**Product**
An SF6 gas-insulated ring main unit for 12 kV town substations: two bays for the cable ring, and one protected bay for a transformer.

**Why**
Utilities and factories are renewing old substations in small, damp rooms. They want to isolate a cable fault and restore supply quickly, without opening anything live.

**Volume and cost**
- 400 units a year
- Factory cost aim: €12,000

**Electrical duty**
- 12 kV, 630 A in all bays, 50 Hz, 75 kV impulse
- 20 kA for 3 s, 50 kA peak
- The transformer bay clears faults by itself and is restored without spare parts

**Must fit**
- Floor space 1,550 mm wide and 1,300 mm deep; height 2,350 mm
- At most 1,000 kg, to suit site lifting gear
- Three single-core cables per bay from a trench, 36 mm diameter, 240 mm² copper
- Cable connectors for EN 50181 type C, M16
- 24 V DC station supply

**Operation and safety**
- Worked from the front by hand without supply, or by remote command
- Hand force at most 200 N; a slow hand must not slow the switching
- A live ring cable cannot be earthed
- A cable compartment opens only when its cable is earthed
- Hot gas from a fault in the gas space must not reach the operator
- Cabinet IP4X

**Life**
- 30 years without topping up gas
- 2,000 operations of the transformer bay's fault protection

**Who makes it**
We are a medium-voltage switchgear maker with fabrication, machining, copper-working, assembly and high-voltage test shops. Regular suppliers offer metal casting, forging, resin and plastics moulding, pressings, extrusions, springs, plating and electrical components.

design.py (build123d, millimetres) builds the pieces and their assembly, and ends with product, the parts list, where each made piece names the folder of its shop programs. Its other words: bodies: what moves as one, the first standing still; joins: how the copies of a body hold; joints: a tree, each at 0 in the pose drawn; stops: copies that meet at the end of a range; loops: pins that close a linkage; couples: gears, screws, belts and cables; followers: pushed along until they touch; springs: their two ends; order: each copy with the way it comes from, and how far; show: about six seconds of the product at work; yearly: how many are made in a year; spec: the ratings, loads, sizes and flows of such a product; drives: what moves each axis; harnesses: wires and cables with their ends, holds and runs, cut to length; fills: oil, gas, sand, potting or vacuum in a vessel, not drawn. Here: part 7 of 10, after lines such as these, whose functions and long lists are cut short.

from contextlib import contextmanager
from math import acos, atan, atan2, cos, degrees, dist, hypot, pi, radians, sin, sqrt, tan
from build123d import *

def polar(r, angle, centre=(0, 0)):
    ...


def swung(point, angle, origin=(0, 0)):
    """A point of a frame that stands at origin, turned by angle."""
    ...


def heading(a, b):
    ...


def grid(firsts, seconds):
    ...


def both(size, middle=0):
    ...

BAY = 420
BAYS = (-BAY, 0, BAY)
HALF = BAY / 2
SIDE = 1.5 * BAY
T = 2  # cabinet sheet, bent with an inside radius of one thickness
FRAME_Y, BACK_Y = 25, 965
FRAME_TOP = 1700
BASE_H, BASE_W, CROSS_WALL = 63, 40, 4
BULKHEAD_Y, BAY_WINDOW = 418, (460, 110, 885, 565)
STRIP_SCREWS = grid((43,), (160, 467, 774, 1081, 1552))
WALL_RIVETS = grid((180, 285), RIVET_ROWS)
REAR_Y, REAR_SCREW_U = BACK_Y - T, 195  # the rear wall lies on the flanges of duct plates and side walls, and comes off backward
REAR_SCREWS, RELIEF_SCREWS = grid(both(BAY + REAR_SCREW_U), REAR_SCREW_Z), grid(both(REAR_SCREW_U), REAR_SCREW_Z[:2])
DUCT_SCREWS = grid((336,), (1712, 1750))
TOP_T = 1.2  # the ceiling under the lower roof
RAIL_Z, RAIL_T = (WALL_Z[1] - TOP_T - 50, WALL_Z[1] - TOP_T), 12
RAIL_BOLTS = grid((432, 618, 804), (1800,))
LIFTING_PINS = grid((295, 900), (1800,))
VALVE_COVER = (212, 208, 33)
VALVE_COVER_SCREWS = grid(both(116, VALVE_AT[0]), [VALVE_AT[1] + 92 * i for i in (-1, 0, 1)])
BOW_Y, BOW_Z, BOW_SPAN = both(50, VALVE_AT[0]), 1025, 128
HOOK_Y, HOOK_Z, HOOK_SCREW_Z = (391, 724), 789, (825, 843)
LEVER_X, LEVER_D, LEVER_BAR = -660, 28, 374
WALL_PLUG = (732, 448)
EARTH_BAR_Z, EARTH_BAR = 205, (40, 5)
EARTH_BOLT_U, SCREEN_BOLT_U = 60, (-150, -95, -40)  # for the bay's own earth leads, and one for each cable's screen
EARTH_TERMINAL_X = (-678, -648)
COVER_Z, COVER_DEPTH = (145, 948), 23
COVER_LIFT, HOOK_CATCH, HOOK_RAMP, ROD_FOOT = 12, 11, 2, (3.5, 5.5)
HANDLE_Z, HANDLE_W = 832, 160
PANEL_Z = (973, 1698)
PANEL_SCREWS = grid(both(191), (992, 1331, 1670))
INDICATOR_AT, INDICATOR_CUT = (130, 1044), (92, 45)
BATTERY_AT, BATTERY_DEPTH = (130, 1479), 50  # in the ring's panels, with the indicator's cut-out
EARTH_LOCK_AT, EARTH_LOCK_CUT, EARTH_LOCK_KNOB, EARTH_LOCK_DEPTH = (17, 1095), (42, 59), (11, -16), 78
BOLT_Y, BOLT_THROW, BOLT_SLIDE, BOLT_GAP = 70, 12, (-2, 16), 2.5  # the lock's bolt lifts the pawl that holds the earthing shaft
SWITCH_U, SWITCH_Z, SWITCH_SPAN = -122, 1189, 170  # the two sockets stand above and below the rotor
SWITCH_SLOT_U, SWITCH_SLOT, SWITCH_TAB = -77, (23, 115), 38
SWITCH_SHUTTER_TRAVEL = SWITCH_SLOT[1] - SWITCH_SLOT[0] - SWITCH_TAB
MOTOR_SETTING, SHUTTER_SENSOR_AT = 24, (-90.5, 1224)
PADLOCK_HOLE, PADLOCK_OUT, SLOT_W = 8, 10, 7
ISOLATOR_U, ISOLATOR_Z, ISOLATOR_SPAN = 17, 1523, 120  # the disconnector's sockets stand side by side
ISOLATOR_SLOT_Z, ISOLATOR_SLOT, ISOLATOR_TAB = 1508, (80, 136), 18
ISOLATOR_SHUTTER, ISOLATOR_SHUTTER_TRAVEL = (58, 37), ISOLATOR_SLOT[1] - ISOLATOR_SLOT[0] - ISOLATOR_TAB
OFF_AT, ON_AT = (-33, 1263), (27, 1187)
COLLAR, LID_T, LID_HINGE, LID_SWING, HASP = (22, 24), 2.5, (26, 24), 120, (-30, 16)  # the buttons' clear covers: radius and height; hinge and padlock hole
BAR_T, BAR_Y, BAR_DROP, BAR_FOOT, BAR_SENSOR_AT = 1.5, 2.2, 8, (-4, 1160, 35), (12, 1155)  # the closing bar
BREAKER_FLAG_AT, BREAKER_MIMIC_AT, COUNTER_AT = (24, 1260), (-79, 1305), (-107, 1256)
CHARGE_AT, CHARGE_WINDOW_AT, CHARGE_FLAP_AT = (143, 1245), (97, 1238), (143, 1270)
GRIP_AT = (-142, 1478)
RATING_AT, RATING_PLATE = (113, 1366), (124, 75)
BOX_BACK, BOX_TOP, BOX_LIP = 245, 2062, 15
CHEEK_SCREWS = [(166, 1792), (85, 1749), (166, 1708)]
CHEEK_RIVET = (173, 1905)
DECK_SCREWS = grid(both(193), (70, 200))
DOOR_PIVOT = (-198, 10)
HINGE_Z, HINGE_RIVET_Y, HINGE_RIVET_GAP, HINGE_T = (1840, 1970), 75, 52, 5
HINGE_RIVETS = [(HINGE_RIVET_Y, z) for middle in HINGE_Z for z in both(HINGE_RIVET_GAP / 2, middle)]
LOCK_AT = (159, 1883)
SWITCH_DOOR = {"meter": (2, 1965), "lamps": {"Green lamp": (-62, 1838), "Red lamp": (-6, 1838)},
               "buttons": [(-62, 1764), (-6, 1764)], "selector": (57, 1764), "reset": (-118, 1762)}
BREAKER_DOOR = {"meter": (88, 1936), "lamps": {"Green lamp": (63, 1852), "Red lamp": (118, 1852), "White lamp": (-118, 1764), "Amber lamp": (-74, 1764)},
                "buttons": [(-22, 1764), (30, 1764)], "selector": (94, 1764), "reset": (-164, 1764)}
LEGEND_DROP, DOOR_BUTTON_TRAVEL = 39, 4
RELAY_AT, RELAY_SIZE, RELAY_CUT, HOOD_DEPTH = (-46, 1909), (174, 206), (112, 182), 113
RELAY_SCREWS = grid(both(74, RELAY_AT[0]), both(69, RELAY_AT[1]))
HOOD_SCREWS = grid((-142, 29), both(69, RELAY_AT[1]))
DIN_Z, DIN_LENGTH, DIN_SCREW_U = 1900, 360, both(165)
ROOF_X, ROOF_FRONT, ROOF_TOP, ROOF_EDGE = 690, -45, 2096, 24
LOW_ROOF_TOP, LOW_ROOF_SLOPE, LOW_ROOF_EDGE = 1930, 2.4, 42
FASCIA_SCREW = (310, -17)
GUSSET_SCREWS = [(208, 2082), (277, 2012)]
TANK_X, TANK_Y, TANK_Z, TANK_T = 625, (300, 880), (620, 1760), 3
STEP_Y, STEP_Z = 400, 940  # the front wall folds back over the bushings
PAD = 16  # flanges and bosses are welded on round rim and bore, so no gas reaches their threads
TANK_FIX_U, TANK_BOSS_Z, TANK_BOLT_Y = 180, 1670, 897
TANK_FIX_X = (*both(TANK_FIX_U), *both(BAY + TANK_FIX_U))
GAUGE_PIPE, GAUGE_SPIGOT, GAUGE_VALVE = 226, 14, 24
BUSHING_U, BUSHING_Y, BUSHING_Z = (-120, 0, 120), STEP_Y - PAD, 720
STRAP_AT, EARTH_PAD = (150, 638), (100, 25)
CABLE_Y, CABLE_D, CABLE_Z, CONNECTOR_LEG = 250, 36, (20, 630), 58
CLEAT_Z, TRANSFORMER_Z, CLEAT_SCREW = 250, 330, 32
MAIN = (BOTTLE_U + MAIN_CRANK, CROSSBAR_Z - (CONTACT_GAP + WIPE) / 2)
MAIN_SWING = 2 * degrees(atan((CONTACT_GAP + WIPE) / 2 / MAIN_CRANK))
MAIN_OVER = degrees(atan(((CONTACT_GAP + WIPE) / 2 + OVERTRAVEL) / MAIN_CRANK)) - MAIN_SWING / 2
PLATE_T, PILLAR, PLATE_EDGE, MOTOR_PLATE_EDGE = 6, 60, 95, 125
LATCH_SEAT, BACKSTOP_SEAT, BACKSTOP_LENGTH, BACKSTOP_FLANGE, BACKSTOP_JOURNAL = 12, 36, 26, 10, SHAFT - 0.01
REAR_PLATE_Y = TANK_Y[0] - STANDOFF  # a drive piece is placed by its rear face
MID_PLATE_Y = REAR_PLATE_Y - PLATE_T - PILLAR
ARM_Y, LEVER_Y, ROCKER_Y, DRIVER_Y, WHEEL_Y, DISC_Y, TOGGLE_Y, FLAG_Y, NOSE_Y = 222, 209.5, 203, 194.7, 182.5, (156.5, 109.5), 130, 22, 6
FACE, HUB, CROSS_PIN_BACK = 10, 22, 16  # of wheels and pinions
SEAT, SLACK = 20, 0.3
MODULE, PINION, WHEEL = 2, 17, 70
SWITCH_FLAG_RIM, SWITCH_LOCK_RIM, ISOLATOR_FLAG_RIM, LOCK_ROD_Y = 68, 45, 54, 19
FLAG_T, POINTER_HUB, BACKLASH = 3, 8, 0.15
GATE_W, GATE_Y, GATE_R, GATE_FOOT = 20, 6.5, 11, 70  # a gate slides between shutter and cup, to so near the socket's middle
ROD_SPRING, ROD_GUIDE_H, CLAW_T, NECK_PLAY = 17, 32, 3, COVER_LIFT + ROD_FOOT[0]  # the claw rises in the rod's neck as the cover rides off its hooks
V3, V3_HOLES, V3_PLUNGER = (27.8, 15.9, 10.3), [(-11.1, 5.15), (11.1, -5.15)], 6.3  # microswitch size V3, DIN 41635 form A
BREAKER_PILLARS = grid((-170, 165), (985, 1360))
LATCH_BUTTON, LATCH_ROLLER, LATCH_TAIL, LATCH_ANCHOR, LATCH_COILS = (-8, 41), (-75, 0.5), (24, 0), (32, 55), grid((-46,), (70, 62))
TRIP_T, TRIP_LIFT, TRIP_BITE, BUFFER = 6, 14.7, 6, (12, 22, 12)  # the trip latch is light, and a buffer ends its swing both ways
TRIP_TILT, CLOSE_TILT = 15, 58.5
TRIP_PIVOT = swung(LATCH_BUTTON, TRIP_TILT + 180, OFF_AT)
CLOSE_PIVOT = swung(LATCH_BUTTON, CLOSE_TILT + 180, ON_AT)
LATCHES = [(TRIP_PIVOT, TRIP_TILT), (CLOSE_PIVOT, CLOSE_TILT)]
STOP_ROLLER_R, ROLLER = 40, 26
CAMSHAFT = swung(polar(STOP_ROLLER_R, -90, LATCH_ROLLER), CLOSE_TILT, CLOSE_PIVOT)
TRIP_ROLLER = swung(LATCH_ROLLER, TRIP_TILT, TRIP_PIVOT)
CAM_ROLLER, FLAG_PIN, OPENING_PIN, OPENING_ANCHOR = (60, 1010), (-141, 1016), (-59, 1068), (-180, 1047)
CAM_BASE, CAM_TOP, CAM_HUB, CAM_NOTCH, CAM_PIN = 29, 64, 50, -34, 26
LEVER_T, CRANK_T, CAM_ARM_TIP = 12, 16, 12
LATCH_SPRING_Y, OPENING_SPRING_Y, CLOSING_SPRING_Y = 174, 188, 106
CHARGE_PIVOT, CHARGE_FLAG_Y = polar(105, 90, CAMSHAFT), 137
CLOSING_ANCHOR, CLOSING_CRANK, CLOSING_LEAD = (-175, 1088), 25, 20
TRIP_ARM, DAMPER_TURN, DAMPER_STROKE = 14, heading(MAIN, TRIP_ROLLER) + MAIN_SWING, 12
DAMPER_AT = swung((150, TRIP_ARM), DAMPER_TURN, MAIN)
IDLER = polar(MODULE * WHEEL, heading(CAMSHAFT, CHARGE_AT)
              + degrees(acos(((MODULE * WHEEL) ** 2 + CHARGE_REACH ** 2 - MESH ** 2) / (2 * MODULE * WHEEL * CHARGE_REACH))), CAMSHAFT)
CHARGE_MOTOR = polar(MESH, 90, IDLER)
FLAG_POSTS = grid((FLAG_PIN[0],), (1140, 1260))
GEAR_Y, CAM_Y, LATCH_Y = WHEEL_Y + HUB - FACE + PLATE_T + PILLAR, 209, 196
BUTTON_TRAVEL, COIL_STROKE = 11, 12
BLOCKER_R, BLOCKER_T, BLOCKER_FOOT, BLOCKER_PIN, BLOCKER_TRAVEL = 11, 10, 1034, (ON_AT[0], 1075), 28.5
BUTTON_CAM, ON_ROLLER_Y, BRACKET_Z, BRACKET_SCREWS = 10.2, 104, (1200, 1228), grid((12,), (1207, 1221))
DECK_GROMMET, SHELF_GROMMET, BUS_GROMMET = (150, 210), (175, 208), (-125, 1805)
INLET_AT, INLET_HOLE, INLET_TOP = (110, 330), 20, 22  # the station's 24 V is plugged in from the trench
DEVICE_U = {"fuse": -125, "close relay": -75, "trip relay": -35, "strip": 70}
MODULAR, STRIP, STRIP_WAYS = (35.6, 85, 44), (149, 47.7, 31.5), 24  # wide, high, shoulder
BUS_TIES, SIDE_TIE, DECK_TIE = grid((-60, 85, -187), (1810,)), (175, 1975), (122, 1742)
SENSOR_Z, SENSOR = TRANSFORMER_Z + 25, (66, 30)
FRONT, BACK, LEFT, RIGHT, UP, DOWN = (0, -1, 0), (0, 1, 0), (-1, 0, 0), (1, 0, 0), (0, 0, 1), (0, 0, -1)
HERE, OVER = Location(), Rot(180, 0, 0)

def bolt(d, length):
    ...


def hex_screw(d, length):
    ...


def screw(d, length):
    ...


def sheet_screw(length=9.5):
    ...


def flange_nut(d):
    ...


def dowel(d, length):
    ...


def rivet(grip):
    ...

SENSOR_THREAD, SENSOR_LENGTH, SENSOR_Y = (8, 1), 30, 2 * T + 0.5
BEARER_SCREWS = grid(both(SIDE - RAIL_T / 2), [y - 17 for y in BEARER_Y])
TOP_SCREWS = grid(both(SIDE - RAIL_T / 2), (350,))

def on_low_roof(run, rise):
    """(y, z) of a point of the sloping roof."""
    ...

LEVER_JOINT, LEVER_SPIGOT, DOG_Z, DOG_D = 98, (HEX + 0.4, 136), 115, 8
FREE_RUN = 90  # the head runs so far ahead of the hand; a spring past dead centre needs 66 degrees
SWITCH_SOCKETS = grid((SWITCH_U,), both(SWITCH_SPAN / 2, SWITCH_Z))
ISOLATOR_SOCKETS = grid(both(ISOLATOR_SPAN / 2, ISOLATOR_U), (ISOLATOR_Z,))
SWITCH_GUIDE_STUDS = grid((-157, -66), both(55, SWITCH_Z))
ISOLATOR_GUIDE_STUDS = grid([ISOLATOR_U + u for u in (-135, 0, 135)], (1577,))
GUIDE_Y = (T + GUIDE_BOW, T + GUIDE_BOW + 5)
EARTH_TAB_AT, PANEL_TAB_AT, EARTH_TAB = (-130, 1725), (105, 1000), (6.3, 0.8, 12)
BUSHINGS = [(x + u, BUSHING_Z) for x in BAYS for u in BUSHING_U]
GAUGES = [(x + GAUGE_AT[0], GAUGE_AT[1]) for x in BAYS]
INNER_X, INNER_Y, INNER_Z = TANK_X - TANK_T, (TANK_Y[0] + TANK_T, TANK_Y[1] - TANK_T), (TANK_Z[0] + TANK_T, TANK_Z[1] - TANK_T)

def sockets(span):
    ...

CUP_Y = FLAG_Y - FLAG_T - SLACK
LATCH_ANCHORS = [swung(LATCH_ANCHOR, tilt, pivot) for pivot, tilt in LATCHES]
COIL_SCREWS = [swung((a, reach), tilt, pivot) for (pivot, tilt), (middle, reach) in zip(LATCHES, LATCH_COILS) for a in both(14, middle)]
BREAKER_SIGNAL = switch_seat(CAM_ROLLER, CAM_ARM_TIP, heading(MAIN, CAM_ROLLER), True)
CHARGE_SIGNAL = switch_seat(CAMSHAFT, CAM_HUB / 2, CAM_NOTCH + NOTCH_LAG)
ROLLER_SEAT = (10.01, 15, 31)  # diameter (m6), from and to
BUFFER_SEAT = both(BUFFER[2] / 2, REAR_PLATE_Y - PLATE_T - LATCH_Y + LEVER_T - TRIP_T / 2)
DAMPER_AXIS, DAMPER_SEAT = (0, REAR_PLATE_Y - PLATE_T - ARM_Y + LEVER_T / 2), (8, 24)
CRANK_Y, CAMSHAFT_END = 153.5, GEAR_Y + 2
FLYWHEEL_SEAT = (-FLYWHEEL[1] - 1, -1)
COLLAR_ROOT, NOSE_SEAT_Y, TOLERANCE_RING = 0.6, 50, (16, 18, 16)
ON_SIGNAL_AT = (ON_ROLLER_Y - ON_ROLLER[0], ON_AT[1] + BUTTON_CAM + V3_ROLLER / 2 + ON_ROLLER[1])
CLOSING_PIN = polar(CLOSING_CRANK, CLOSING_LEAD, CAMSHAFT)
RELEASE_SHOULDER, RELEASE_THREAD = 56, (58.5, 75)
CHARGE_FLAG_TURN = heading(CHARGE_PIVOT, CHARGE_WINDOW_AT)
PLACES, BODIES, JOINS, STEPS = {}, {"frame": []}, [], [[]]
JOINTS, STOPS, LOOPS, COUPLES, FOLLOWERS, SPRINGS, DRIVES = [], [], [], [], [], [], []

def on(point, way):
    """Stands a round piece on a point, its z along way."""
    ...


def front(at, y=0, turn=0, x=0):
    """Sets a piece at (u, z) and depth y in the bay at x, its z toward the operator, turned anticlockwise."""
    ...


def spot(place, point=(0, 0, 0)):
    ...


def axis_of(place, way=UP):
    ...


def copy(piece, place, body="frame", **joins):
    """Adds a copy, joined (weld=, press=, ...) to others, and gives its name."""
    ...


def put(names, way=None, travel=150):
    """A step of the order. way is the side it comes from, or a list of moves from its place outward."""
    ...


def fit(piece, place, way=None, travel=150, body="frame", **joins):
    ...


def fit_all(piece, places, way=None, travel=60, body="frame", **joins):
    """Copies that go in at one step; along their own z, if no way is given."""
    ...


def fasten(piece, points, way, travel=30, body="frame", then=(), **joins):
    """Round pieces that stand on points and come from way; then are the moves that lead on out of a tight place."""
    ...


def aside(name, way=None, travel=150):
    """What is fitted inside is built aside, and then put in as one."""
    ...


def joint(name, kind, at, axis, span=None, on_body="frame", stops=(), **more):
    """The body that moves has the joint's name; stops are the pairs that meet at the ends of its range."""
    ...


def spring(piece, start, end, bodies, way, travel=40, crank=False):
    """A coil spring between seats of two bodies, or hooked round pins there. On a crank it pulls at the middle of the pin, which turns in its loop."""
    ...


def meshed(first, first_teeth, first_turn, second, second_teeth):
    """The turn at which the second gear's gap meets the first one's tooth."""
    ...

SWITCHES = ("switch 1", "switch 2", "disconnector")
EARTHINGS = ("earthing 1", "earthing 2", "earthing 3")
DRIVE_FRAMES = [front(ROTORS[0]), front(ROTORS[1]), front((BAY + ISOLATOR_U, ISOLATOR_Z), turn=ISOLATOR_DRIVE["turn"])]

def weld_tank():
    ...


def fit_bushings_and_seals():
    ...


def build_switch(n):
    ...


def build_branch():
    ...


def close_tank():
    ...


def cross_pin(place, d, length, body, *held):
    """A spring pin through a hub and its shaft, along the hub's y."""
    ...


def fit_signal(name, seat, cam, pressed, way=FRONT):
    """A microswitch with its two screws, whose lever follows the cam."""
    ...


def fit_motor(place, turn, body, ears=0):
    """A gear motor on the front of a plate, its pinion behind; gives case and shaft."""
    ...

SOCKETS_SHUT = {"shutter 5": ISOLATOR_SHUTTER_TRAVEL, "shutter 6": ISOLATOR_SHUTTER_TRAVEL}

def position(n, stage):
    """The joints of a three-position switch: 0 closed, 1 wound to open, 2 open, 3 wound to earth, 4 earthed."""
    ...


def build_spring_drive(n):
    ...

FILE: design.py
def build_breaker_drive():
    at = lambda point, y, turn=0: front(point, y, turn, BAY)
    inside = REAR_PLATE_Y - PLATE_T
    idler_turn = meshed(CAMSHAFT, WHEEL, 0, IDLER, WHEEL)
    with aside("breaker rear plate", FRONT, 300):
        plate, mount = fit("Breaker rear plate", at((0, 0), REAR_PLATE_Y)), at(DAMPER_AT, inside, DAMPER_TURN)
        fit("Damper block", mount, FRONT, weld=plate)
        fit_all("Bronze bush", [at(point, inside) for point in (MAIN, CAMSHAFT, CHARGE_AT)], press=plate)
        fit_all("Latch bush", [at(TRIP_PIVOT, REAR_PLATE_Y)], press=plate)
        fit_all("Latch post", [at(LATCH_ANCHORS[1], inside)], press=plate)
        post = fit("Trip post", at(LATCH_ANCHORS[0], inside), FRONT, 60)
        fit_all(flange_nut(12), [at(LATCH_ANCHORS[0], REAR_PLATE_Y) * OVER])
        buffer = fit("Latch buffer", at(LATCH_ANCHORS[0], inside - BUFFER_SEAT[0]), FRONT, 60, glue=post)
        fit_all("Opening post", [at(OPENING_ANCHOR, inside)])
        fit_all(flange_nut(12), [at(OPENING_ANCHOR, REAR_PLATE_Y) * OVER])
        nose = mount * Pos(0, *DAMPER_AXIS) * Rot(90, 0, 0)
        damper, ram = put([copy("Damper", mount), copy("Damper rod", nose, "damper")], axis_of(nose, DOWN), 60)
        joint("damper", "slide", spot(nose), axis_of(nose, DOWN), (0, DAMPER_STROKE + SLACK))
        seat = at(CHARGE_AT, GEAR_Y, meshed(IDLER, WHEEL, idler_turn, CHARGE_AT, PINION))
        shaft = fit("Charging shaft", seat, FRONT, body="charging shaft")
        hand_pinion = fit("Pinion", seat, BACK, 60, "charging shaft")
        cross_pin(seat * Pos(0, 0, CROSS_PIN_BACK), 4, 24, "charging shaft", hand_pinion, shaft)
        fit("Idler spacer", at(IDLER, GEAR_Y - FACE), BACK)
        idler = fit("Gear wheel", at(IDLER, GEAR_Y, idler_turn), BACK, 60, "idler")
        fit("Idler stud", at(IDLER, REAR_PLATE_Y) * OVER, BACK)
        fit_all(flange_nut(12), [at(IDLER, inside)])
        camshaft = fit("Camshaft", at(CAMSHAFT, CAMSHAFT_END), BACK, body="camshaft")
        clutch = fit("Freewheel", at(CAMSHAFT, CAMSHAFT_END), BACK, 60, "camshaft", press=camshaft)
        wheel = fit("Charging wheel", at(CAMSHAFT, GEAR_Y), BACK, 60, "camshaft", press=clutch)
        end = CAMSHAFT_END - FLYWHEEL_SEAT[0]
        fit("Flywheel", at(CAMSHAFT, end), BACK, 60, "camshaft", press=camshaft)
        fit("Wide washer", at(CAMSHAFT, end) * OVER, BACK, 60, "camshaft")
        fit(hex_screw(8, 20), at(CAMSHAFT, end + 2) * OVER, BACK, 60, "camshaft")
    fit_all("Pillar", [at(point, inside) for point in BREAKER_PILLARS])
    fit_signal("breaker signal", at((0, 0), inside) * BREAKER_SIGNAL, "Main lever-1", True)
    with aside("main lever", FRONT, 300):
        lever = fit("Main lever", at(MAIN, ARM_Y), body="breaker", press="Spindle-4")
        peg = fit("Roller stud", at(TRIP_ROLLER, ARM_Y - LEVER_T), FRONT, body="breaker", press=lever)
        trip_roller = fit("Cam roller", at(TRIP_ROLLER, ARM_Y - LEVER_T - ROLLER_SEAT[1]), FRONT, body="breaker", press=peg)
        peg = fit(dowel(10, 28), at(CAM_ROLLER, ARM_Y), FRONT, body="breaker", press=lever)
        fit("Cam roller", at(CAM_ROLLER, ARM_Y - LEVER_T), FRONT, body="breaker", press=peg)
        fit("Opening pin", at(OPENING_PIN, ARM_Y - LEVER_T), FRONT, body="breaker", press=lever)
        fit("Flag pin", at(FLAG_PIN, ARM_Y), FRONT, body="breaker", press=lever)
    blocker = fit("On blocker", at((0, 0), inside - 0.2), FRONT, body="on blocker")
    fit("Blocker pin", at(BLOCKER_PIN, inside), FRONT, press=plate)
    cam = fit("Closing cam", at(CAMSHAFT, CAM_Y), FRONT, 250, "camshaft")
    cross_pin(at(CAMSHAFT, CAM_Y - CAM_PIN), 6, 50, "camshaft", cam, camshaft)
    point = polar(STOP_ROLLER_R, CLOSE_TILT + 90, CAMSHAFT)
    peg = fit(dowel(10, 24), at(point, CAM_Y), FRONT, body="camshaft", press=cam)
    stop_roller = fit("Roller", at(point, LATCH_Y - 2), FRONT, body="camshaft", press=peg)
    spring("Opening spring", *[spot(at(point, OPENING_SPRING_Y)) for point in (OPENING_ANCHOR, OPENING_PIN)], ("frame", "breaker"), FRONT, 60)
    latches = []
    kinds = [("trip latch", "Trip latch", "Trip shaft", "Trip spring", TRIP_T), ("closing latch", "Latch", "Latch shaft", "Latch spring", LEVER_T)]
    for (pivot, tilt), anchor, (body, hook, axle, coil, thick) in zip(LATCHES, LATCH_ANCHORS, kinds):
        pin = fit(axle, at(pivot, REAR_PLATE_Y), FRONT, body=body)
        latches.append(fit(hook, at(pivot, LATCH_Y - LEVER_T + thick, tilt), FRONT, body=body, press=pin))
        tail = swung(LATCH_TAIL, tilt, pivot)
        fit("Latch pin", at(tail, LATCH_Y - LEVER_T), FRONT, body=body, press=latches[-1])
        spring(coil, *[spot(at(point, LATCH_SPRING_Y)) for point in (anchor, tail)], ("frame", body), FRONT)
    joint("trip latch", "hinge", spot(at(TRIP_PIVOT, LATCH_Y)), BACK, (0, TRIP_LIFT), stops=[(latches[0], buffer)] * 2)
    joint("closing latch", "hinge", spot(at(CLOSE_PIVOT, LATCH_Y)), BACK, (0, 14))
    releases = []
    with aside("breaker front plate", FRONT, 300):
        plate = fit("Breaker front plate", at((0, 0), MID_PLATE_Y))
        fit_all("Bronze bush", [at(CAMSHAFT, MID_PLATE_Y) * OVER], press=plate)
        fit_all("Latch bush", [at(TRIP_PIVOT, MID_PLATE_Y)], press=plate)
        housing = fit("Backstop housing", at(CHARGE_AT, MID_PLATE_Y + BACKSTOP_FLANGE), BACK, press=plate)
        fit_all("Backstop", [at(CHARGE_AT, MID_PLATE_Y + BACKSTOP_FLANGE)], press=housing)
        fit_signal("charge signal", at((0, 0), MID_PLATE_Y + V3[2]) * CHARGE_SIGNAL, cam, False, BACK)
        fit_all("Closing post", [at(CLOSING_ANCHOR, MID_PLATE_Y - PLATE_T)])
        fit_all(flange_nut(12), [at(CLOSING_ANCHOR, MID_PLATE_Y) * OVER])
        fit_all("Flag post", [at(point, MID_PLATE_Y - PLATE_T) for point in FLAG_POSTS])
        fit_all(flange_nut(8), [at(point, MID_PLATE_Y) * OVER for point in FLAG_POSTS])
        for (pivot, tilt), coil_at, point, body, coil in zip(LATCHES, LATCH_COILS, (OFF_AT, ON_AT), ("off button", "on button"), ("trip coil", "closing coil")):
            seat = at(swung(coil_at, tilt, pivot), MID_PLATE_Y, tilt)
            frame, plunger = put([copy("Release coil", seat), copy("Coil plunger", seat, coil)], BACK)
            joint(coil, "slide", spot(seat, (0, 0, -24)), axis_of(seat, RIGHT), (0, COIL_STROKE), stops=[(plunger, frame)] * 2)
            DRIVES.append({"joint": coil, "by": [frame, plunger], "rated": 80, "peak": 120, "speed": 600, "brake": False})
            rod = fit("Release rod", at(point, MID_PLATE_Y), BACK, body=body)
            spring("Button spring", spot(at(point, MID_PLATE_Y - PLATE_T)), spot(at(point, MID_PLATE_Y - RELEASE_SHOULDER)), ("frame", body), FRONT, 100)
            joint(body, "slide", spot(at(point, MID_PLATE_Y)), BACK, (0, BUTTON_TRAVEL), stops=[(rod, plate), (rod, "Breaker rear plate-1")],
                  after={**SOCKETS_SHUT, "breaker": MAIN_SWING, "on lid": LID_SWING} if point == ON_AT else {"off lid": LID_SWING})
            releases.append([rod, plunger])
        fit_all(screw(5, 12), [at(point, MID_PLATE_Y - PLATE_T) for point in COIL_SCREWS])
        fit("Switch bracket", Pos(BAY, 0, 0), FRONT)
        fit_all(screw(5, 12), [at(point, MID_PLATE_Y - PLATE_T - FLAG_T) for point in BRACKET_SCREWS])
        fit_signal("on signal", Location(Plane((BAY + ON_AT[0] + V3[2] / 2, *ON_SIGNAL_AT), x_dir=BACK, z_dir=LEFT)), "On button-1", False, LEFT)
    fit_all(bolt(8, 20), [at(point, MID_PLATE_Y - PLATE_T) for point in BREAKER_PILLARS])
    case, pinion = fit_motor(at(CHARGE_MOTOR, inside), meshed(IDLER, WHEEL, idler_turn, CHARGE_MOTOR, PINION), "motor 3")
    ring = fit("Tolerance ring", at(CHARGE_AT, NOSE_SEAT_Y), FRONT, 60, "charging shaft", press=shaft)
    fit("Charging nose", at(CHARGE_AT, NOSE_SEAT_Y), FRONT, 60, "charging shaft", press=ring)
    fit_all("Charge flag post", [at(CHARGE_PIVOT, MID_PLATE_Y - PLATE_T)])
    with aside("closing crank", FRONT, 200):
        pin = fit("Crank pin", at(CLOSING_PIN, CRANK_Y - CRANK_T), body="camshaft")
        fit("Charge flag", at(CHARGE_PIVOT, CHARGE_FLAG_Y, CHARGE_FLAG_TURN), BACK, body="charge flag")
        crank = fit("Closing crank", at(CAMSHAFT, CRANK_Y, CLOSING_LEAD), BACK, body="camshaft", press=pin)
    cross_pin(at(CAMSHAFT, CRANK_Y - CRANK_T / 2, CLOSING_LEAD), 6, 35, "camshaft", crank, camshaft)
    fit_all(bolt(6, 35), [at(CHARGE_PIVOT, CHARGE_FLAG_Y - T - 0.2)])
    joint("charge flag", "hinge", spot(at(CHARGE_PIVOT, CHARGE_FLAG_Y - T / 2)), FRONT)
    LOOPS.append({"between": ["charge flag", "camshaft"], "type": "slot", "at": spot(at(CLOSING_PIN, CHARGE_FLAG_Y - T / 2)), "axis": FRONT,
                  "along": axis_of(at((0, 0), 0, heading(CHARGE_PIVOT, CLOSING_PIN)), RIGHT)})
    spring("Closing spring", *[spot(at(point, CLOSING_SPRING_Y)) for point in (CLOSING_ANCHOR, CLOSING_PIN)], ("frame", "camshaft"), FRONT, 150, crank=True)
    joint("breaker", "hinge", spot(at(MAIN, TANK_Y[0])), FRONT, (-MAIN_OVER, MAIN_SWING), stops=[None, (lever, damper)], after={"off button": BUTTON_TRAVEL})
    FOLLOWERS.append({"joint": "damper", "between": [ram, lever], "toward": -1})
    joint("on blocker", "slide", spot(at(BLOCKER_PIN, inside - BLOCKER_T / 2)), UP, (0, BLOCKER_TRAVEL))
    FOLLOWERS.append({"joint": "on blocker", "between": [blocker, lever, releases[1][0]], "toward": -1})
    joint("camshaft", "hinge", spot(at(CAMSHAFT, CAM_Y)), FRONT, (0, 360), after={**SOCKETS_SHUT, "on button": BUTTON_TRAVEL, "breaker": -MAIN_OVER})
    joint("idler", "hinge", spot(at(IDLER, GEAR_Y)), FRONT)
    joint("charging shaft", "hinge", spot(at(CHARGE_AT, CAM_Y)), FRONT)
    COUPLES.extend([{"follows": "idler", "drive": "camshaft", "ratio": -1, "between": [idler, wheel]},
                    {"follows": "motor 3", "drive": "idler", "ratio": -WHEEL / PINION, "between": [pinion, idler]},
                    {"follows": "charging shaft", "drive": "idler", "ratio": -WHEEL / PINION, "between": [hand_pinion, idler]}])
    DRIVES.append({"joint": "camshaft", "by": [case, pinion], "rated": 37, "peak": 57, "speed": 43, "brake": False})
    for body, latch, pushers, roller in zip(("trip latch", "closing latch"), latches, releases, (trip_roller, stop_roller)):
        FOLLOWERS.append({"joint": body, "between": [latch, *pushers, roller], "toward": -1})


def build_tank():
    with aside("tank", BACK, 1100):
        weld_tank()
        fit_bushings_and_seals()
        build_branch()
        for n in range(2):
            build_switch(n)
        close_tank()
        for n in range(3):
            build_spring_drive(n)
        build_breaker_drive()
        for at in GAUGES:
            fit("Gauge valve", front(at, TANK_Y[0] - GAUGE_PIPE), FRONT)
            place = front(at, TANK_Y[0] - GAUGE_PIPE - GAUGE_VALVE)
            case = copy("Gauge", place)
            dial = copy("Gauge dial", place, glue=case)
            put([case, dial, copy("Gauge pointer", place, press=dial)], FRONT)
    fasten(bolt(8, 12), [(x, TANK_Y[0] - PAD - T, TANK_BOSS_Z) for x in TANK_FIX_X], FRONT, 15)
    fasten(bolt(8, 20), [(x, TANK_BOLT_Y, INNER_Z[0]) for x in TANK_FIX_X], UP)
    for side in (-1, 1):
        fasten(flange_nut(8), [(x, TANK_BOLT_Y, TANK_Z[0] - T) for x in TANK_FIX_X if x * side > 0], DOWN, then=[(-40 * side, 0, 0), (0, 150, 0)])
    fit("Earth strap", Pos(STRAP_AT[0], 0, 0), [(0, -50, 0), (-90, 0, 0), (0, 0, 100), (0, -400, 0)])
    fasten("Bar screw", [(STRAP_AT[0], BULKHEAD_Y - EARTH_BAR[1] - 5, EARTH_BAR_Z)], FRONT, 50)
    fasten("Short bar screw", [(STRAP_AT[0], STEP_Y - PAD - 5, STRAP_AT[1])], FRONT)
    for n, frame in enumerate(DRIVE_FRAMES):
        flags = ("Switch flag", "Earthing flag") if n < 2 else ("Isolator flag", "Branch earthing flag")
        centres, pointers = sockets(SWITCH_SPAN if n < 2 else ISOLATOR_SPAN), ("Disconnector pointer", "Earthing pointer") * (n == 2)
        behind = [fit(piece, frame * Pos(*centre, -FLAG_Y - POINTER_HUB), FRONT, 40, body) for piece, centre, body in zip(pointers, centres, (SWITCHES[n], EARTHINGS[n]))]
        for k, centre in enumerate(centres):
            body, shaft = (SWITCHES, EARTHINGS)[k][n], f"Socket shaft-{2 * n + k + 1}" if n < 2 else f"Isolator shaft-{k + 1}"
            fit(flags[k], frame * Pos(*centre, -FLAG_Y), FRONT, 40, body, press=f"Flag rod-{2 * n + k + 1}", glue=behind[k:k + 1])
            fit("Socket cup", frame * Pos(*centre, -CUP_Y), FRONT, 40, f"{body} socket", press=shaft)
    flag_sheet = fit("Breaker flag", front((BAY, 0), FLAG_Y), FRONT, 60, "breaker flag")
    fit("Open vane", front((BAY, 0), FLAG_Y - FLAG_T), FRONT, 60, "breaker flag", glue=flag_sheet)
    fit_all(bolt(6, 12), [front(at, FLAG_Y - 3.2, 0, BAY) for at in FLAG_POSTS])
    joint("breaker flag", "slide", spot(front(FLAG_POSTS[0], FLAG_Y, 0, BAY)), DOWN)
    LOOPS.append({"between": ["breaker flag", "breaker"], "type": "slot", "at": spot(front(FLAG_PIN, FLAG_Y - 1.5, 0, BAY)), "axis": FRONT, "along": RIGHT})


def fit_cable_ends():
    """Each cable comes up with its lug crimped on; then the plug is screwed through the lug, and the cleat is drawn tight."""
    cables = [x for x, _ in BUSHINGS]
    cleats = fit_all("Cable cleat", [Pos(x, CABLE_Y, CLEAT_Z) for x in cables], FRONT, 300)
    fit_all("Current transformer", [Pos(x, CABLE_Y, TRANSFORMER_Z) for x in cables[6:]], FRONT, 300)
    fasten(bolt(8, 20), [(x + u, CABLE_Y + 48, TRANSFORMER_Z) for x in cables[6:] for u in both(CLEAT_SCREW)], FRONT)
    fit_all("Cable connector", [front(at, BUSHING_Y) for at in BUSHINGS], travel=400)
    for x, cleat in zip(cables, cleats):
        sensors = [fit("Current sensor", Pos(x, CABLE_Y, SENSOR_Z), FRONT, 300)] if x < HALF else []
        fit("Cable end", Pos(x, CABLE_Y, 0), DOWN, 760, clamp=[cleat, *sensors])
    fit_all("Connector plug", [front(at, BUSHING_Y) for at in BUSHINGS], travel=300)
    fasten(bolt(8, 40), [(x + CLEAT_SCREW, CABLE_Y - 6, CLEAT_Z) for x in cables], FRONT, 50)


def command_relays(n):
    """The copies of a box's close relay and trip relay."""
    return (f"Motor relay-{2 * n - 1}", f"Motor relay-{2 * n}") if n < 3 else ("Anti-pumping relay-1", "Motor relay-5")

def build_boxes():
    for n, x in enumerate(BAYS, 1):
        with aside(f"box {n}", UP, 500):
            shell = fit("Box shell", Pos(x, 0, 0))
            deck = fit("Box deck", Pos(x, 0, FRAME_TOP), DOWN, weld=shell)
            fit("Box lid", Pos(x, 0, BOX_TOP) * Rot(0, 180, 0), UP, weld=shell)
            fit("Grommet", Pos(x, 0, FRAME_TOP + T) * Pos(*DECK_GROMMET), UP, 30, snap=deck)
            fit("Grommet", front(BUS_GROMMET, BOX_BACK - T, 0, x), FRONT, 30, snap=shell)
            seat = front((x, DIN_Z), BOX_BACK - T)
            with aside(f"control rail {n}", FRONT, 300):
                rail = fit("DIN rail", seat)
                for piece, u in zip(("Control breaker", "Motor relay" if n < 3 else "Anti-pumping relay", "Motor relay", "Terminal strip"), DEVICE_U.values()):
                    fit(piece, seat * Pos(u, 0, 0), FRONT, snap=rail)
            fit_all(sheet_screw(), [seat * Pos(u, 0, 1) for u in DIN_SCREW_U])
        for side in (-1, 1):
            fasten(sheet_screw(), [(x + u, y, FRAME_TOP + T) for u, y in DECK_SCREWS if u * side > 0], UP, then=[(-30 * side, 0, 0)])
    for side, way in ((-1, LEFT), (1, RIGHT)):
        fit("Box cheek", Pos(side * (SIDE + T / 2), 0, 0), way)
        fasten(sheet_screw(), [(side * (SIDE + T), y, z) for y, z in CHEEK_SCREWS], way)
        fasten(rivet(4), [(side * (SIDE + T), y, z) for y, z in [CHEEK_RIVET] + HINGE_RIVETS * (side > 0)], way)
    for x in BAYS:
        fit_all("Hinge bracket", [Pos(x + DOOR_PIVOT[0], DOOR_PIVOT[1], z) for z in HINGE_FEET], RIGHT, 60)
        fasten(rivet(2 * T + HINGE_T), [(x - HALF - T, y, z) for y, z in HINGE_RIVETS], LEFT)


HINGE_FEET = [z - HINGE_RIVET_GAP / 2 - 18 for z in HINGE_Z]


def build_walls_and_roof():
    for side, way, piece in ((-1, LEFT, "Left wall"), (1, RIGHT, "Right wall")):
        outer = lambda points: [(side * (SIDE + T), y, z) for y, z in points]
        inward = (-side, 0, 0)
        with aside(piece.lower(), way):
            wall = fit(piece, Pos(side * SIDE, 0, 0))
            if side < 0:
                fit("Earth bar plate", Pos(-SIDE - T, BULKHEAD_Y - EARTH_BAR[1] / 2, EARTH_BAR_Z), way, weld=wall)
            fit("Top rail", Pos(side * (SIDE - RAIL_T / 2), 0, 0), inward)
            fasten(bolt(8, 12), outer(RAIL_BOLTS), way)
            fasten("Lifting pin", outer(LIFTING_PINS), way)
            fit("Duct cover", Pos(side * (SIDE - T / 2), 0, 0), inward)
            fasten(sheet_screw(6.5), outer(DUCT_SCREWS), way)
        fasten(rivet(4), outer(WALL_RIVETS), way)
        fit("Corner strip", Pos(side * (SIDE + T / 2), 0, 0), way)
        fasten("Strip screw", outer(STRIP_SCREWS), way)
    fit("Rear wall", Pos(0, REAR_Y, 0), BACK)
    fasten(sheet_screw(), [(x, BACK_Y, z) for x, z in REAR_SCREWS + RELIEF_SCREWS], BACK)
    fit("Top plate", Pos(0, 0, RAIL_Z[1]), BACK, 800)
    fit("Middle bearer", HERE, UP)
    fasten(bolt(6, 16), [(x, y, RAIL_Z[1] + TOP_T + T) for x, y in BEARER_SCREWS[0::2]], UP)
    fasten(bolt(6, 12), [(x, y, RAIL_Z[1] + TOP_T) for x, y in TOP_SCREWS], UP)
    with aside("lower roof", UP, 300):
        roof = fit("Lower roof", Pos(0, *on_low_roof(0, 0)) * Rot(-LOW_ROOF_SLOPE, 0, 0))
        fit("Rear bearer", HERE, DOWN, weld=roof)
        fit("Roof riser", HERE, FRONT, weld=roof)
    fasten(bolt(6, 16), [(x, y, RAIL_Z[1] + TOP_T + T) for x, y in BEARER_SCREWS[1::2]], UP, 20)
    with aside("upper roof", UP):
        roof = fit("Upper roof", HERE)
        fit_all("Roof spacer", [Pos(x, (FRAME_Y + BOX_BACK) / 2, BOX_TOP) * Rot(0, 0, 180 * (x < 0)) for x in both(SIDE)], DOWN, weld=roof)
    for side, way in ((-1, LEFT), (1, RIGHT)):
        fasten(sheet_screw(), [(side * (BAY + u), y, BOX_TOP - T) for u, y in DECK_SCREWS if u > 0], DOWN, then=[(-30 * side, 0, 0)])
        fit("Roof gusset", Pos(side * (ROOF_X + T / 2), 0, 0), way)
        fasten(sheet_screw(), [(side * (ROOF_X + T), y, z) for y, z in GUSSET_SCREWS] + [(side * ROOF_X, *on_low_roof(*FASCIA_SCREW))], way)


def dress_left_wall():
    x = -SIDE - T
    with aside("valve cover", LEFT):
        fit("Valve cover", Pos(x, 0, 0))
        fit_all("Bow handle", [Pos(x - VALVE_COVER[2], y, BOW_Z) for y in BOW_Y], LEFT)
        fasten(screw(4, 8), [(x - VALVE_COVER[2] + T, y, z) for y, z in grid(BOW_Y, both(BOW_SPAN / 2, BOW_Z))], RIGHT)
    fit_all("Lever hook", [Pos(x, y, HOOK_Z) for y in HOOK_Y], LEFT)
    fasten(sheet_screw(6.5), [(x - T, y, z) for y, z in VALVE_COVER_SCREWS + grid(HOOK_Y, HOOK_SCREW_Z)], LEFT)
    fasten("Wall plug", [(x, *WALL_PLUG)], LEFT, press="Left wall-1")
    fasten(hex_screw(10, 40), [(u, BULKHEAD_Y, EARTH_BAR_Z) for u in EARTH_TERMINAL_X], BACK, 50)
    fasten(flange_nut(10), [(u, BULKHEAD_Y - EARTH_BAR[1], EARTH_BAR_Z) for u in EARTH_TERMINAL_X], FRONT, 50)
    top = HOOK_Z + LEVER_D + 1
    with aside("lever", [(0, 0, 40), (-100, 0, 0)]):
        seat = front((LEVER_X, HOOK_Z + LEVER_D / 2), HOOK_Y[0])
        shank = fit("Lever shank", seat, rests="Lever hook-1")
        head = fit("Lever head", seat, FRONT, body="lever head")
        dog = fit("Dog pin", seat * on((-LEVER_D / 2, 0, DOG_Z), RIGHT), LEFT, press=shank)
        joint("lever head", "hinge", spot(seat, (0, 0, DOG_Z)), BACK, (0, FREE_RUN), stops=[(head, dog)] * 2, holds_by="hand")
        fit("Lever bar", Pos(LEVER_X, HOOK_Y[0], top - LEVER_BAR), DOWN, press=shank)
        fasten("Ball knob", [(LEVER_X, HOOK_Y[0], top)], UP)
        fasten("Ball knob", [(LEVER_X, HOOK_Y[0], top - LEVER_BAR)], DOWN)


def build_panel(n):
    x, switch = BAYS[n], n < 2
    at = lambda point, y=0, turn=0: front(point, y, turn, x)
    if switch:
        kind, studs, travel = "Switch", SWITCH_GUIDE_STUDS, SWITCH_SHUTTER_TRAVEL
        shutters = [(piece, at((SWITCH_SLOT_U, SWITCH_Z + side * SWITCH_SLOT[0]), T, 90), (0, 0, side)) for piece, side in (("Switch shutter", 1), ("Earthing shutter", -1))]
        rod_piece, (rod_u, socket_z), sensor = "Short locking rod", SWITCH_SOCKETS[0], SHUTTER_SENSOR_AT
    else:
        kind, studs, travel = "Isolator", ISOLATOR_GUIDE_STUDS, ISOLATOR_SHUTTER_TRAVEL
        shutters = [(piece, at((ISOLATOR_U - side * ISOLATOR_SLOT[1], ISOLATOR_SLOT_Z), T), (side, 0, 0)) for piece, side in (("Left isolator shutter", 1), ("Right isolator shutter", -1))]
        rod_piece, (rod_u, socket_z), sensor = "Long locking rod", ISOLATOR_SOCKETS[1], BAR_SENSOR_AT
    cover, locking = f"cover {n + 1}", f"locking rod {n + 1}"
    with aside(cover, [(0, 0, COVER_LIFT), (0, -1.5, 0), (0, -4, HOOK_RAMP), (0, -100, 0)]):
        sheet = fit("Cable cover", Pos(x, 0, 0), body=cover)
        fit("Cover handle", Pos(x, 0, HANDLE_Z), FRONT, body=cover, weld=sheet)
        claw = fit("Cover claw", Pos(x + rod_u, LOCK_ROD_Y, COVER_Z[1]), UP, body=cover, weld=sheet)
    with aside(f"panel {n + 1}", FRONT):
        panel = fit("Switch panel" if switch else "Breaker panel", Pos(x, 0, 0))
        fit_all("Clinch stud", [at(point) * OVER for point in studs], FRONT, press=panel)
        seats = [(x + rod_u, LOCK_ROD_Y, socket_z - GATE_FOOT - drop) for drop in (ROD_SPRING, 0)]
        feet = [PANEL_Z[0] + COVER_LIFT] * (not switch) + [seats[0][2] - ROD_GUIDE_H]
        fit_all(f"{kind} padlock lug", [place * Pos(0, (T - SLOT_W) / 2, 0) * Rot(0, 0, 180 * k) for k, (_, place, _) in enumerate(shutters)], FRONT, weld=panel)
        fit_all("Rod guide", [Pos(x + rod_u, 0, z) for z in feet], BACK, weld=panel)
        fit("Earth tab", at(PANEL_TAB_AT, T) * OVER, BACK, weld=panel)
        blades = [fit(piece, place, BACK, 40, f"shutter {2 * n + k + 1}") for k, (piece, place, _) in enumerate(shutters)]
        if not switch:
            bar = fit("Closing bar", Pos(x, BAR_Y, 0), BACK, body="closing bar")
            joint("closing bar", "slide", (x + ISOLATOR_U, BAR_Y + BAR_T / 2, ISOLATOR_Z), DOWN, (0, BAR_DROP))
            FOLLOWERS.append({"joint": "closing bar", "between": [bar, *blades], "toward": 1})
        guide = fit(f"{kind} shutter guide", Pos(x, 0, 0), [(0, 15.3, 0), (7, 0, 0), (0, 100, 0)] if switch else BACK)
        fasten(flange_nut(5), [(x + u, GUIDE_Y[1], z) for u, z in studs], BACK)
        for k, (blade, (_, place, way)) in enumerate(zip(blades, shutters)):
            joint(f"shutter {2 * n + k + 1}", "slide", spot(place), way, (0, travel), stops=[(blade, panel)] * 2, holds_by=[guide, blade])
        gate = fit(*(("Socket gate", Pos(x + rod_u, 0, socket_z)) if switch else ("Branch gate", Pos(x, 0, 0))), BACK, body=locking)
        if not switch:
            fit("Mimic window", Pos(x, 0, 0), BACK, glue=panel)
        spring("Rod spring", *seats, ("frame", locking), BACK)
        rod = fit(rod_piece, Pos(x + rod_u, LOCK_ROD_Y, COVER_Z[1]), DOWN, 600, locking, press=gate)
        fit("Shutter sensor", at(sensor, SENSOR_Y) * OVER, BACK)
        indicator = copy("Voltage indicator", at(INDICATOR_AT), snap=panel)
        put([indicator, copy("Indicator display", at(INDICATOR_AT), glue=indicator)], FRONT)
        if switch:
            fit("Battery unit", at(BATTERY_AT), FRONT, snap=panel)
            seat, slide = at(EARTH_LOCK_AT), f"earthing bolt {n + 1}"
            case, knob, _ = put([copy("Earthing lock", seat, snap=panel), copy("Earthing lock knob", seat, slide), copy("Earthing lock button", seat * Pos(9, 11, 3))], FRONT)
            root = spot(seat, (BOLT_SLIDE[0], EARTH_LOCK_KNOB[1], -BOLT_Y))
            fasten("Earthing bolt", [root], LEFT, 100, body=slide)
            joint(slide, "slide", root, LEFT, (0, BOLT_THROW), stops=[(knob, case)] * 2, holds_by=[case, knob])
        else:
            fit("Counter", at(COUNTER_AT), BACK, snap=panel)
            fit("Rating plate", at(RATING_AT), FRONT, glue=panel)
            fit("Panel grip", at(GRIP_AT), FRONT)
            fit(bolt(6, 12), at(GRIP_AT, T) * OVER, BACK)
            flap = fit("Charging flap", at(CHARGE_FLAP_AT), FRONT, body="charging flap")
            washer = fit("Wave washer", at(CHARGE_FLAP_AT, -T), FRONT)
            fit(screw(5, 12), at(CHARGE_FLAP_AT, -T - 0.5), FRONT)
            fit(flange_nut(5), at(CHARGE_FLAP_AT, T) * OVER, BACK)
            joint("charging flap", "hinge", spot(at(CHARGE_FLAP_AT)), FRONT, holds_by=[washer, flap])
    fit_all("Panel screw", [at(point) for point in PANEL_SCREWS])
    for name, point in () if switch else (("Off button", OFF_AT), ("On button", ON_AT)):
        fit(name, at(point, MID_PLATE_Y - RELEASE_SHOULDER), FRONT, body=name.lower())
        if point == ON_AT:  # it goes in with both shutters shut, which lets the closing bar down
            STEPS[-1][-1]["aside"] = {bar: (0, 0, -BAR_DROP), blades[0]: (travel, 0, 0), blades[1]: (-travel, 0, 0)}
        body = name.lower().replace("button", "lid")
        collar, lid = put([copy("Button collar", at(point), glue=panel), copy("Button lid", at(point), body)], FRONT)
        joint(body, "hinge", spot(at(point), (0, *LID_HINGE)), LEFT, (0, LID_SWING), stops=[(lid, collar)] * 2, holds_by="hand")
    # The slide is the cover's straight rise; from its end, the hooks' ramps lead it forward and right off
    joint(cover, "slide", (x, COVER_DEPTH, HANDLE_Z), UP, (0, COVER_LIFT), stops=[(sheet, f"Cover hook-{4 * n + 1}")] * 2, after=position(n, 4), holds_by="hand")
    joint(locking, "slide", (x + rod_u, LOCK_ROD_Y, PANEL_Z[0]), UP, (0, COVER_LIFT))
    FOLLOWERS.append({"joint": locking, "between": [rod, claw], "toward": 1})


def build_door(n):
    x, body, layout = BAYS[n], f"door {n + 1}", SWITCH_DOOR if n < 2 else BREAKER_DOOR
    at = lambda point, y=0: front(point, y, 0, x)
    pivot = (x + DOOR_PIVOT[0], DOOR_PIVOT[1])
    with aside(body, [(0, 0, 10), (-12, 0, 0), (0, -150, 0)]):
        door = fit("Switch door" if n < 2 else "Breaker door", Pos(x, 0, 0), body=body)
        fit("Earth tab", at(EARTH_TAB_AT, T) * OVER, BACK, body=body, weld=door)
        for piece, z in zip(("Lacing lug", "Hinge lug"), HINGE_FEET):
            lug = fit(piece, Pos(*pivot, z + HINGE_T), BACK, body=body, weld=door)
            fit(dowel(6, 14), Pos(*pivot, z - 4), UP, 20, body, press=lug)
        fit_all("Legend plate", [at((u, z - LEGEND_DROP)) for u, z in [*layout["lamps"].values(), *layout["buttons"], layout["selector"], layout["reset"]]]
                + [at((layout["meter"][0], layout["meter"][1] - 48))], body=body, glue=door)
        meter = copy("Meter", at(layout["meter"]), body, snap=door)
        put([meter, copy("Meter display", at(layout["meter"]), body, glue=meter)], FRONT)
        put([copy(piece, at(point), body) for piece, point in layout["lamps"].items()], FRONT)
        fit_all("Button guard", [at(point) for point in layout["buttons"]], body=body)
        for point, piece, does in zip(layout["buttons"], ("Red cap", "Green cap"), ("close", "open")):
            seat, name = at(point, -1.5), f"{does} button {n + 1}"
            put([copy("Push button", seat, body), copy(piece, seat, name)], FRONT)
            joint(name, "slide", spot(seat, (0, 0, 11)), BACK, (0, DOOR_BUTTON_TRAVEL), body)
        pair = put([copy("Selector", at(layout["selector"]), body), copy("Selector knob", at(layout["selector"]), f"selector {n + 1}")], FRONT)
        joint(f"selector {n + 1}", "hinge", spot(at(layout["selector"])), FRONT, (-45, 45), body, holds_by=pair)
        fit_all("Ring nut", [at(point, T) * OVER for point in [*layout["lamps"].values(), *layout["buttons"], layout["selector"]]], travel=80, body=body)
        fit("Reset button", at(layout["reset"]), FRONT, body=body)
        fit("Reset nut", at(layout["reset"], T) * OVER, BACK, body=body)
        pair = put([copy("Lock barrel", at(LOCK_AT), body), copy("Lock plug", at(LOCK_AT), f"lock {n + 1}")], FRONT)
        fit("Lock barrel nut", at(LOCK_AT), BACK, body=body)
        fit("Lock cam", at(LOCK_AT, FRAME_Y + T), BACK, body=f"lock {n + 1}")
        joint(f"lock {n + 1}", "hinge", spot(at(LOCK_AT)), FRONT, (0, 90), body, holds_by=pair)
        if n == 2:
            fit("Relay hood", Pos(x, 0, 0), FRONT, body=body)
            fit_all(sheet_screw(), [at(point, -T) for point in HOOD_SCREWS[:2]], body=body)
            fit_all(sheet_screw(), [at(point, T) * OVER for point in HOOD_SCREWS[2:]], body=body)
            put([copy(piece, at(RELAY_AT, -HOOD_DEPTH), body) for piece in ("Relay", "Relay display", "Relay keypad")], FRONT, 200)
            fit_all(sheet_screw(), [at(point, -HOOD_DEPTH - 3) for point in RELAY_SCREWS], body=body)
    joint(body, "hinge", (*pivot, HINGE_Z[0]), DOWN, (0, 90), stops=[(door, f"Box shell-{n + 1}"), (door, f"Hinge bracket-{2 * n + 1}")], after={f"lock {n + 1}": 90}, lifts_off=True, holds_by="hand")


# ================================================================ wiring; places are (u, y, z) in a bay
HARNESSES = []
WIRE = {"signal": ("0.75 mm2 grey flex", 0.2), "plus": ("1.5 mm2 red flex", 5), "minus": ("1.5 mm2 blue flex", 5), "power": ("1.5 mm2 black flex", 5),
        "feed": ("0.75 mm2 red flex", 0.4), "return": ("0.75 mm2 blue flex", 0.4), "current": ("1.5 mm2 brown flex", 1), "earth": ("2.5 mm2 green-yellow flex", 0),
        "bus plus": ("2.5 mm2 red flex", 10), "bus minus": ("2.5 mm2 blue flex", 10)}
STANDS_OUT = {"ferrule": 5, "screw": 2, "spade": 12, "pluggable": 10, "ring": 10}
PHASES = (1, 2, 3)


class Harness:
    def __init__(self, name, x, after):
        self.shift, self.nodes = Vector(x, 0, 0), {}
        self.entry = {"name": name, "after": after, "ends": {}, "holds": {}, "runs": [], "wires": []}
        HARNESSES.append(self.entry)

    def place(self, at):
        return [round(v, 2) for v in self.shift + Vector(at)]

    def end(self, name, on, by, at, out, **more):
        self.entry["ends"][name] = {"on": on, "by": by, "at": self.place(at), "out": list(out), **more}
        self.nodes[name] = Vector(at) + Vector(out) * STANDS_OUT.get(by.split()[0], 0), Vector(out), False

    def leads(self, name, on, at, out, row=BACK):
        """The wires that a unit comes with, at a point of its own frame."""
        piece, _, number = on.rpartition("-")
        seat = Pos(-self.shift) * PLACES[piece][int(number) - 1]
        self.end(name, on, "lead", spot(seat, at), axis_of(seat, out), row=row, pitch=3.2)

    def terminals(self, name, on, size, ways, out, bays_on=0):
        """The upper or lower mouths of a device on the rail, in this bay or one further on."""
        wide, high, shoulder = size
        at = Vector(bays_on * BAY + DEVICE_U[name], BOX_BACK - T - 0.55 * shoulder - 7.5, DIN_Z + out[2] * (high / 2 - 3))
        pins = {str(i + 1): self.place(at + Vector((i + 0.5) * wide / ways - wide / 2, 0, 0)) for i in range(ways)}
        self.end(f"{name} {bays_on}" if bays_on else name, on, "ferrule", at, out, pins=pins)

    def earth_lug(self, n, out):
        """Under the bolt of the main earth bar in this bay."""
        self.end("bar", f"{bolt(8, 20)}-{n}", "ring M8", (EARTH_BOLT_U, BULKHEAD_Y - EARTH_BAR[1], EARTH_BAR_Z), out, row=FRONT)

    def hold(self, name, how, at, along):
        self.entry["holds"][name] = {**how, "at": self.place(at), "along": list(along)}
        self.nodes[name] = Vector(at), Vector(along), True

    def tie(self, name, on, at, along):
        self.hold(name, {"tie": on}, at, along)

    def stick(self, name, on, at, along):
        """On a wall that must stay without holes."""
        self.hold(name, {"by": "tape", "on": on}, at, along)

    def run(self, *via, slack=0, **more):
        """From node to node, past points; as long as a fair curve through them, and slack. A straight one is drawn up snug."""
        points = [self.nodes[stop][0] if isinstance(stop, str) else Vector(stop) for stop in via]
        ways = []
        for stop, onward in ((via[0], points[1] - points[0]), (via[-1], points[-2] - points[-1])):
            _, way, either = self.nodes[stop]
            ways.append(-way if either and way.dot(onward) < 0 else way)
        curve = Edge.make_spline(points, [ways[0], -ways[1]]).length
        straight = curve < (points[-1] - points[0]).length + 0.5
        length = round(curve + 1) if straight else 5 * round((curve + slack + 3) / 5)
        self.entry["runs"].append({"via": [via[0], length, *map(self.place, via[1:-1]), via[-1]], **more})

    def lane(self, *stops):
        for start, end in zip(stops, stops[1:]):
            self.run(start, end, cover="ties")

    def wire(self, net, kind, *pins):
        """A wire, or a daisy chain."""
        self.entry["wires"] += [[net, start, end, *WIRE[kind]] for start, end in zip(pins, pins[1:])]


def wire_supply(loom):
    """The station's 24 V comes from the floor of the first bay to its breaker, and goes on through the duct behind the boxes."""
    fuses, (u, z) = ("fuse", "fuse 1", "fuse 2"), BUS_GROMMET
    loom.end("inlet", "Control inlet-1", "screw", (*INLET_AT, BASE_H + T + INLET_TOP), UP, row=RIGHT, pitch=8)
    loom.stick("entry", "Right bay plate-1", (HALF - T - 5, INLET_AT[1], 178), UP)
    loom.run("inlet", "entry", cover="sleeve")
    loom.run("entry", (HALF - T - 7, 312, 268), "side", cover="sleeve")
    for n in range(3):
        loom.terminals("fuse", f"Control breaker-{n + 1}", MODULAR, 2, DOWN, n)
    loom.tie("supply", "Box shell-1", (BUS_TIES[0][0], BOX_BACK - T - 5, BUS_TIES[0][1]), RIGHT)
    loom.run("relays", "supply")
    loom.run("supply", "fuse")
    for n in range(2):
        ties = [f"duct {3 * n + k}" for k in (1, 2, 3)]
        for name, box, (across, high) in zip(ties, (n, n, n + 1), BUS_TIES):
            loom.tie(name, f"Box shell-{box + 1}", (box * BAY + across, BOX_BACK + 6, high), RIGHT)
        out, back = n * BAY + u, (n + 1) * BAY + u
        loom.run(fuses[n], (out + 5, BOX_BACK - 4, z + 3), (out + 25, BOX_BACK + 16, z + 3), ties[0])
        loom.lane(*ties)
        loom.run(ties[-1], (back - 25, BOX_BACK + 16, z + 3), (back - 5, BOX_BACK - 4, z + 3), fuses[n + 1])
    for pin, net, kind in ((1, "L+", "bus plus"), (2, "L-", "bus minus")):
        loom.wire(net, kind, *[f"{end}.{pin}" for end in ("inlet", *fuses)])
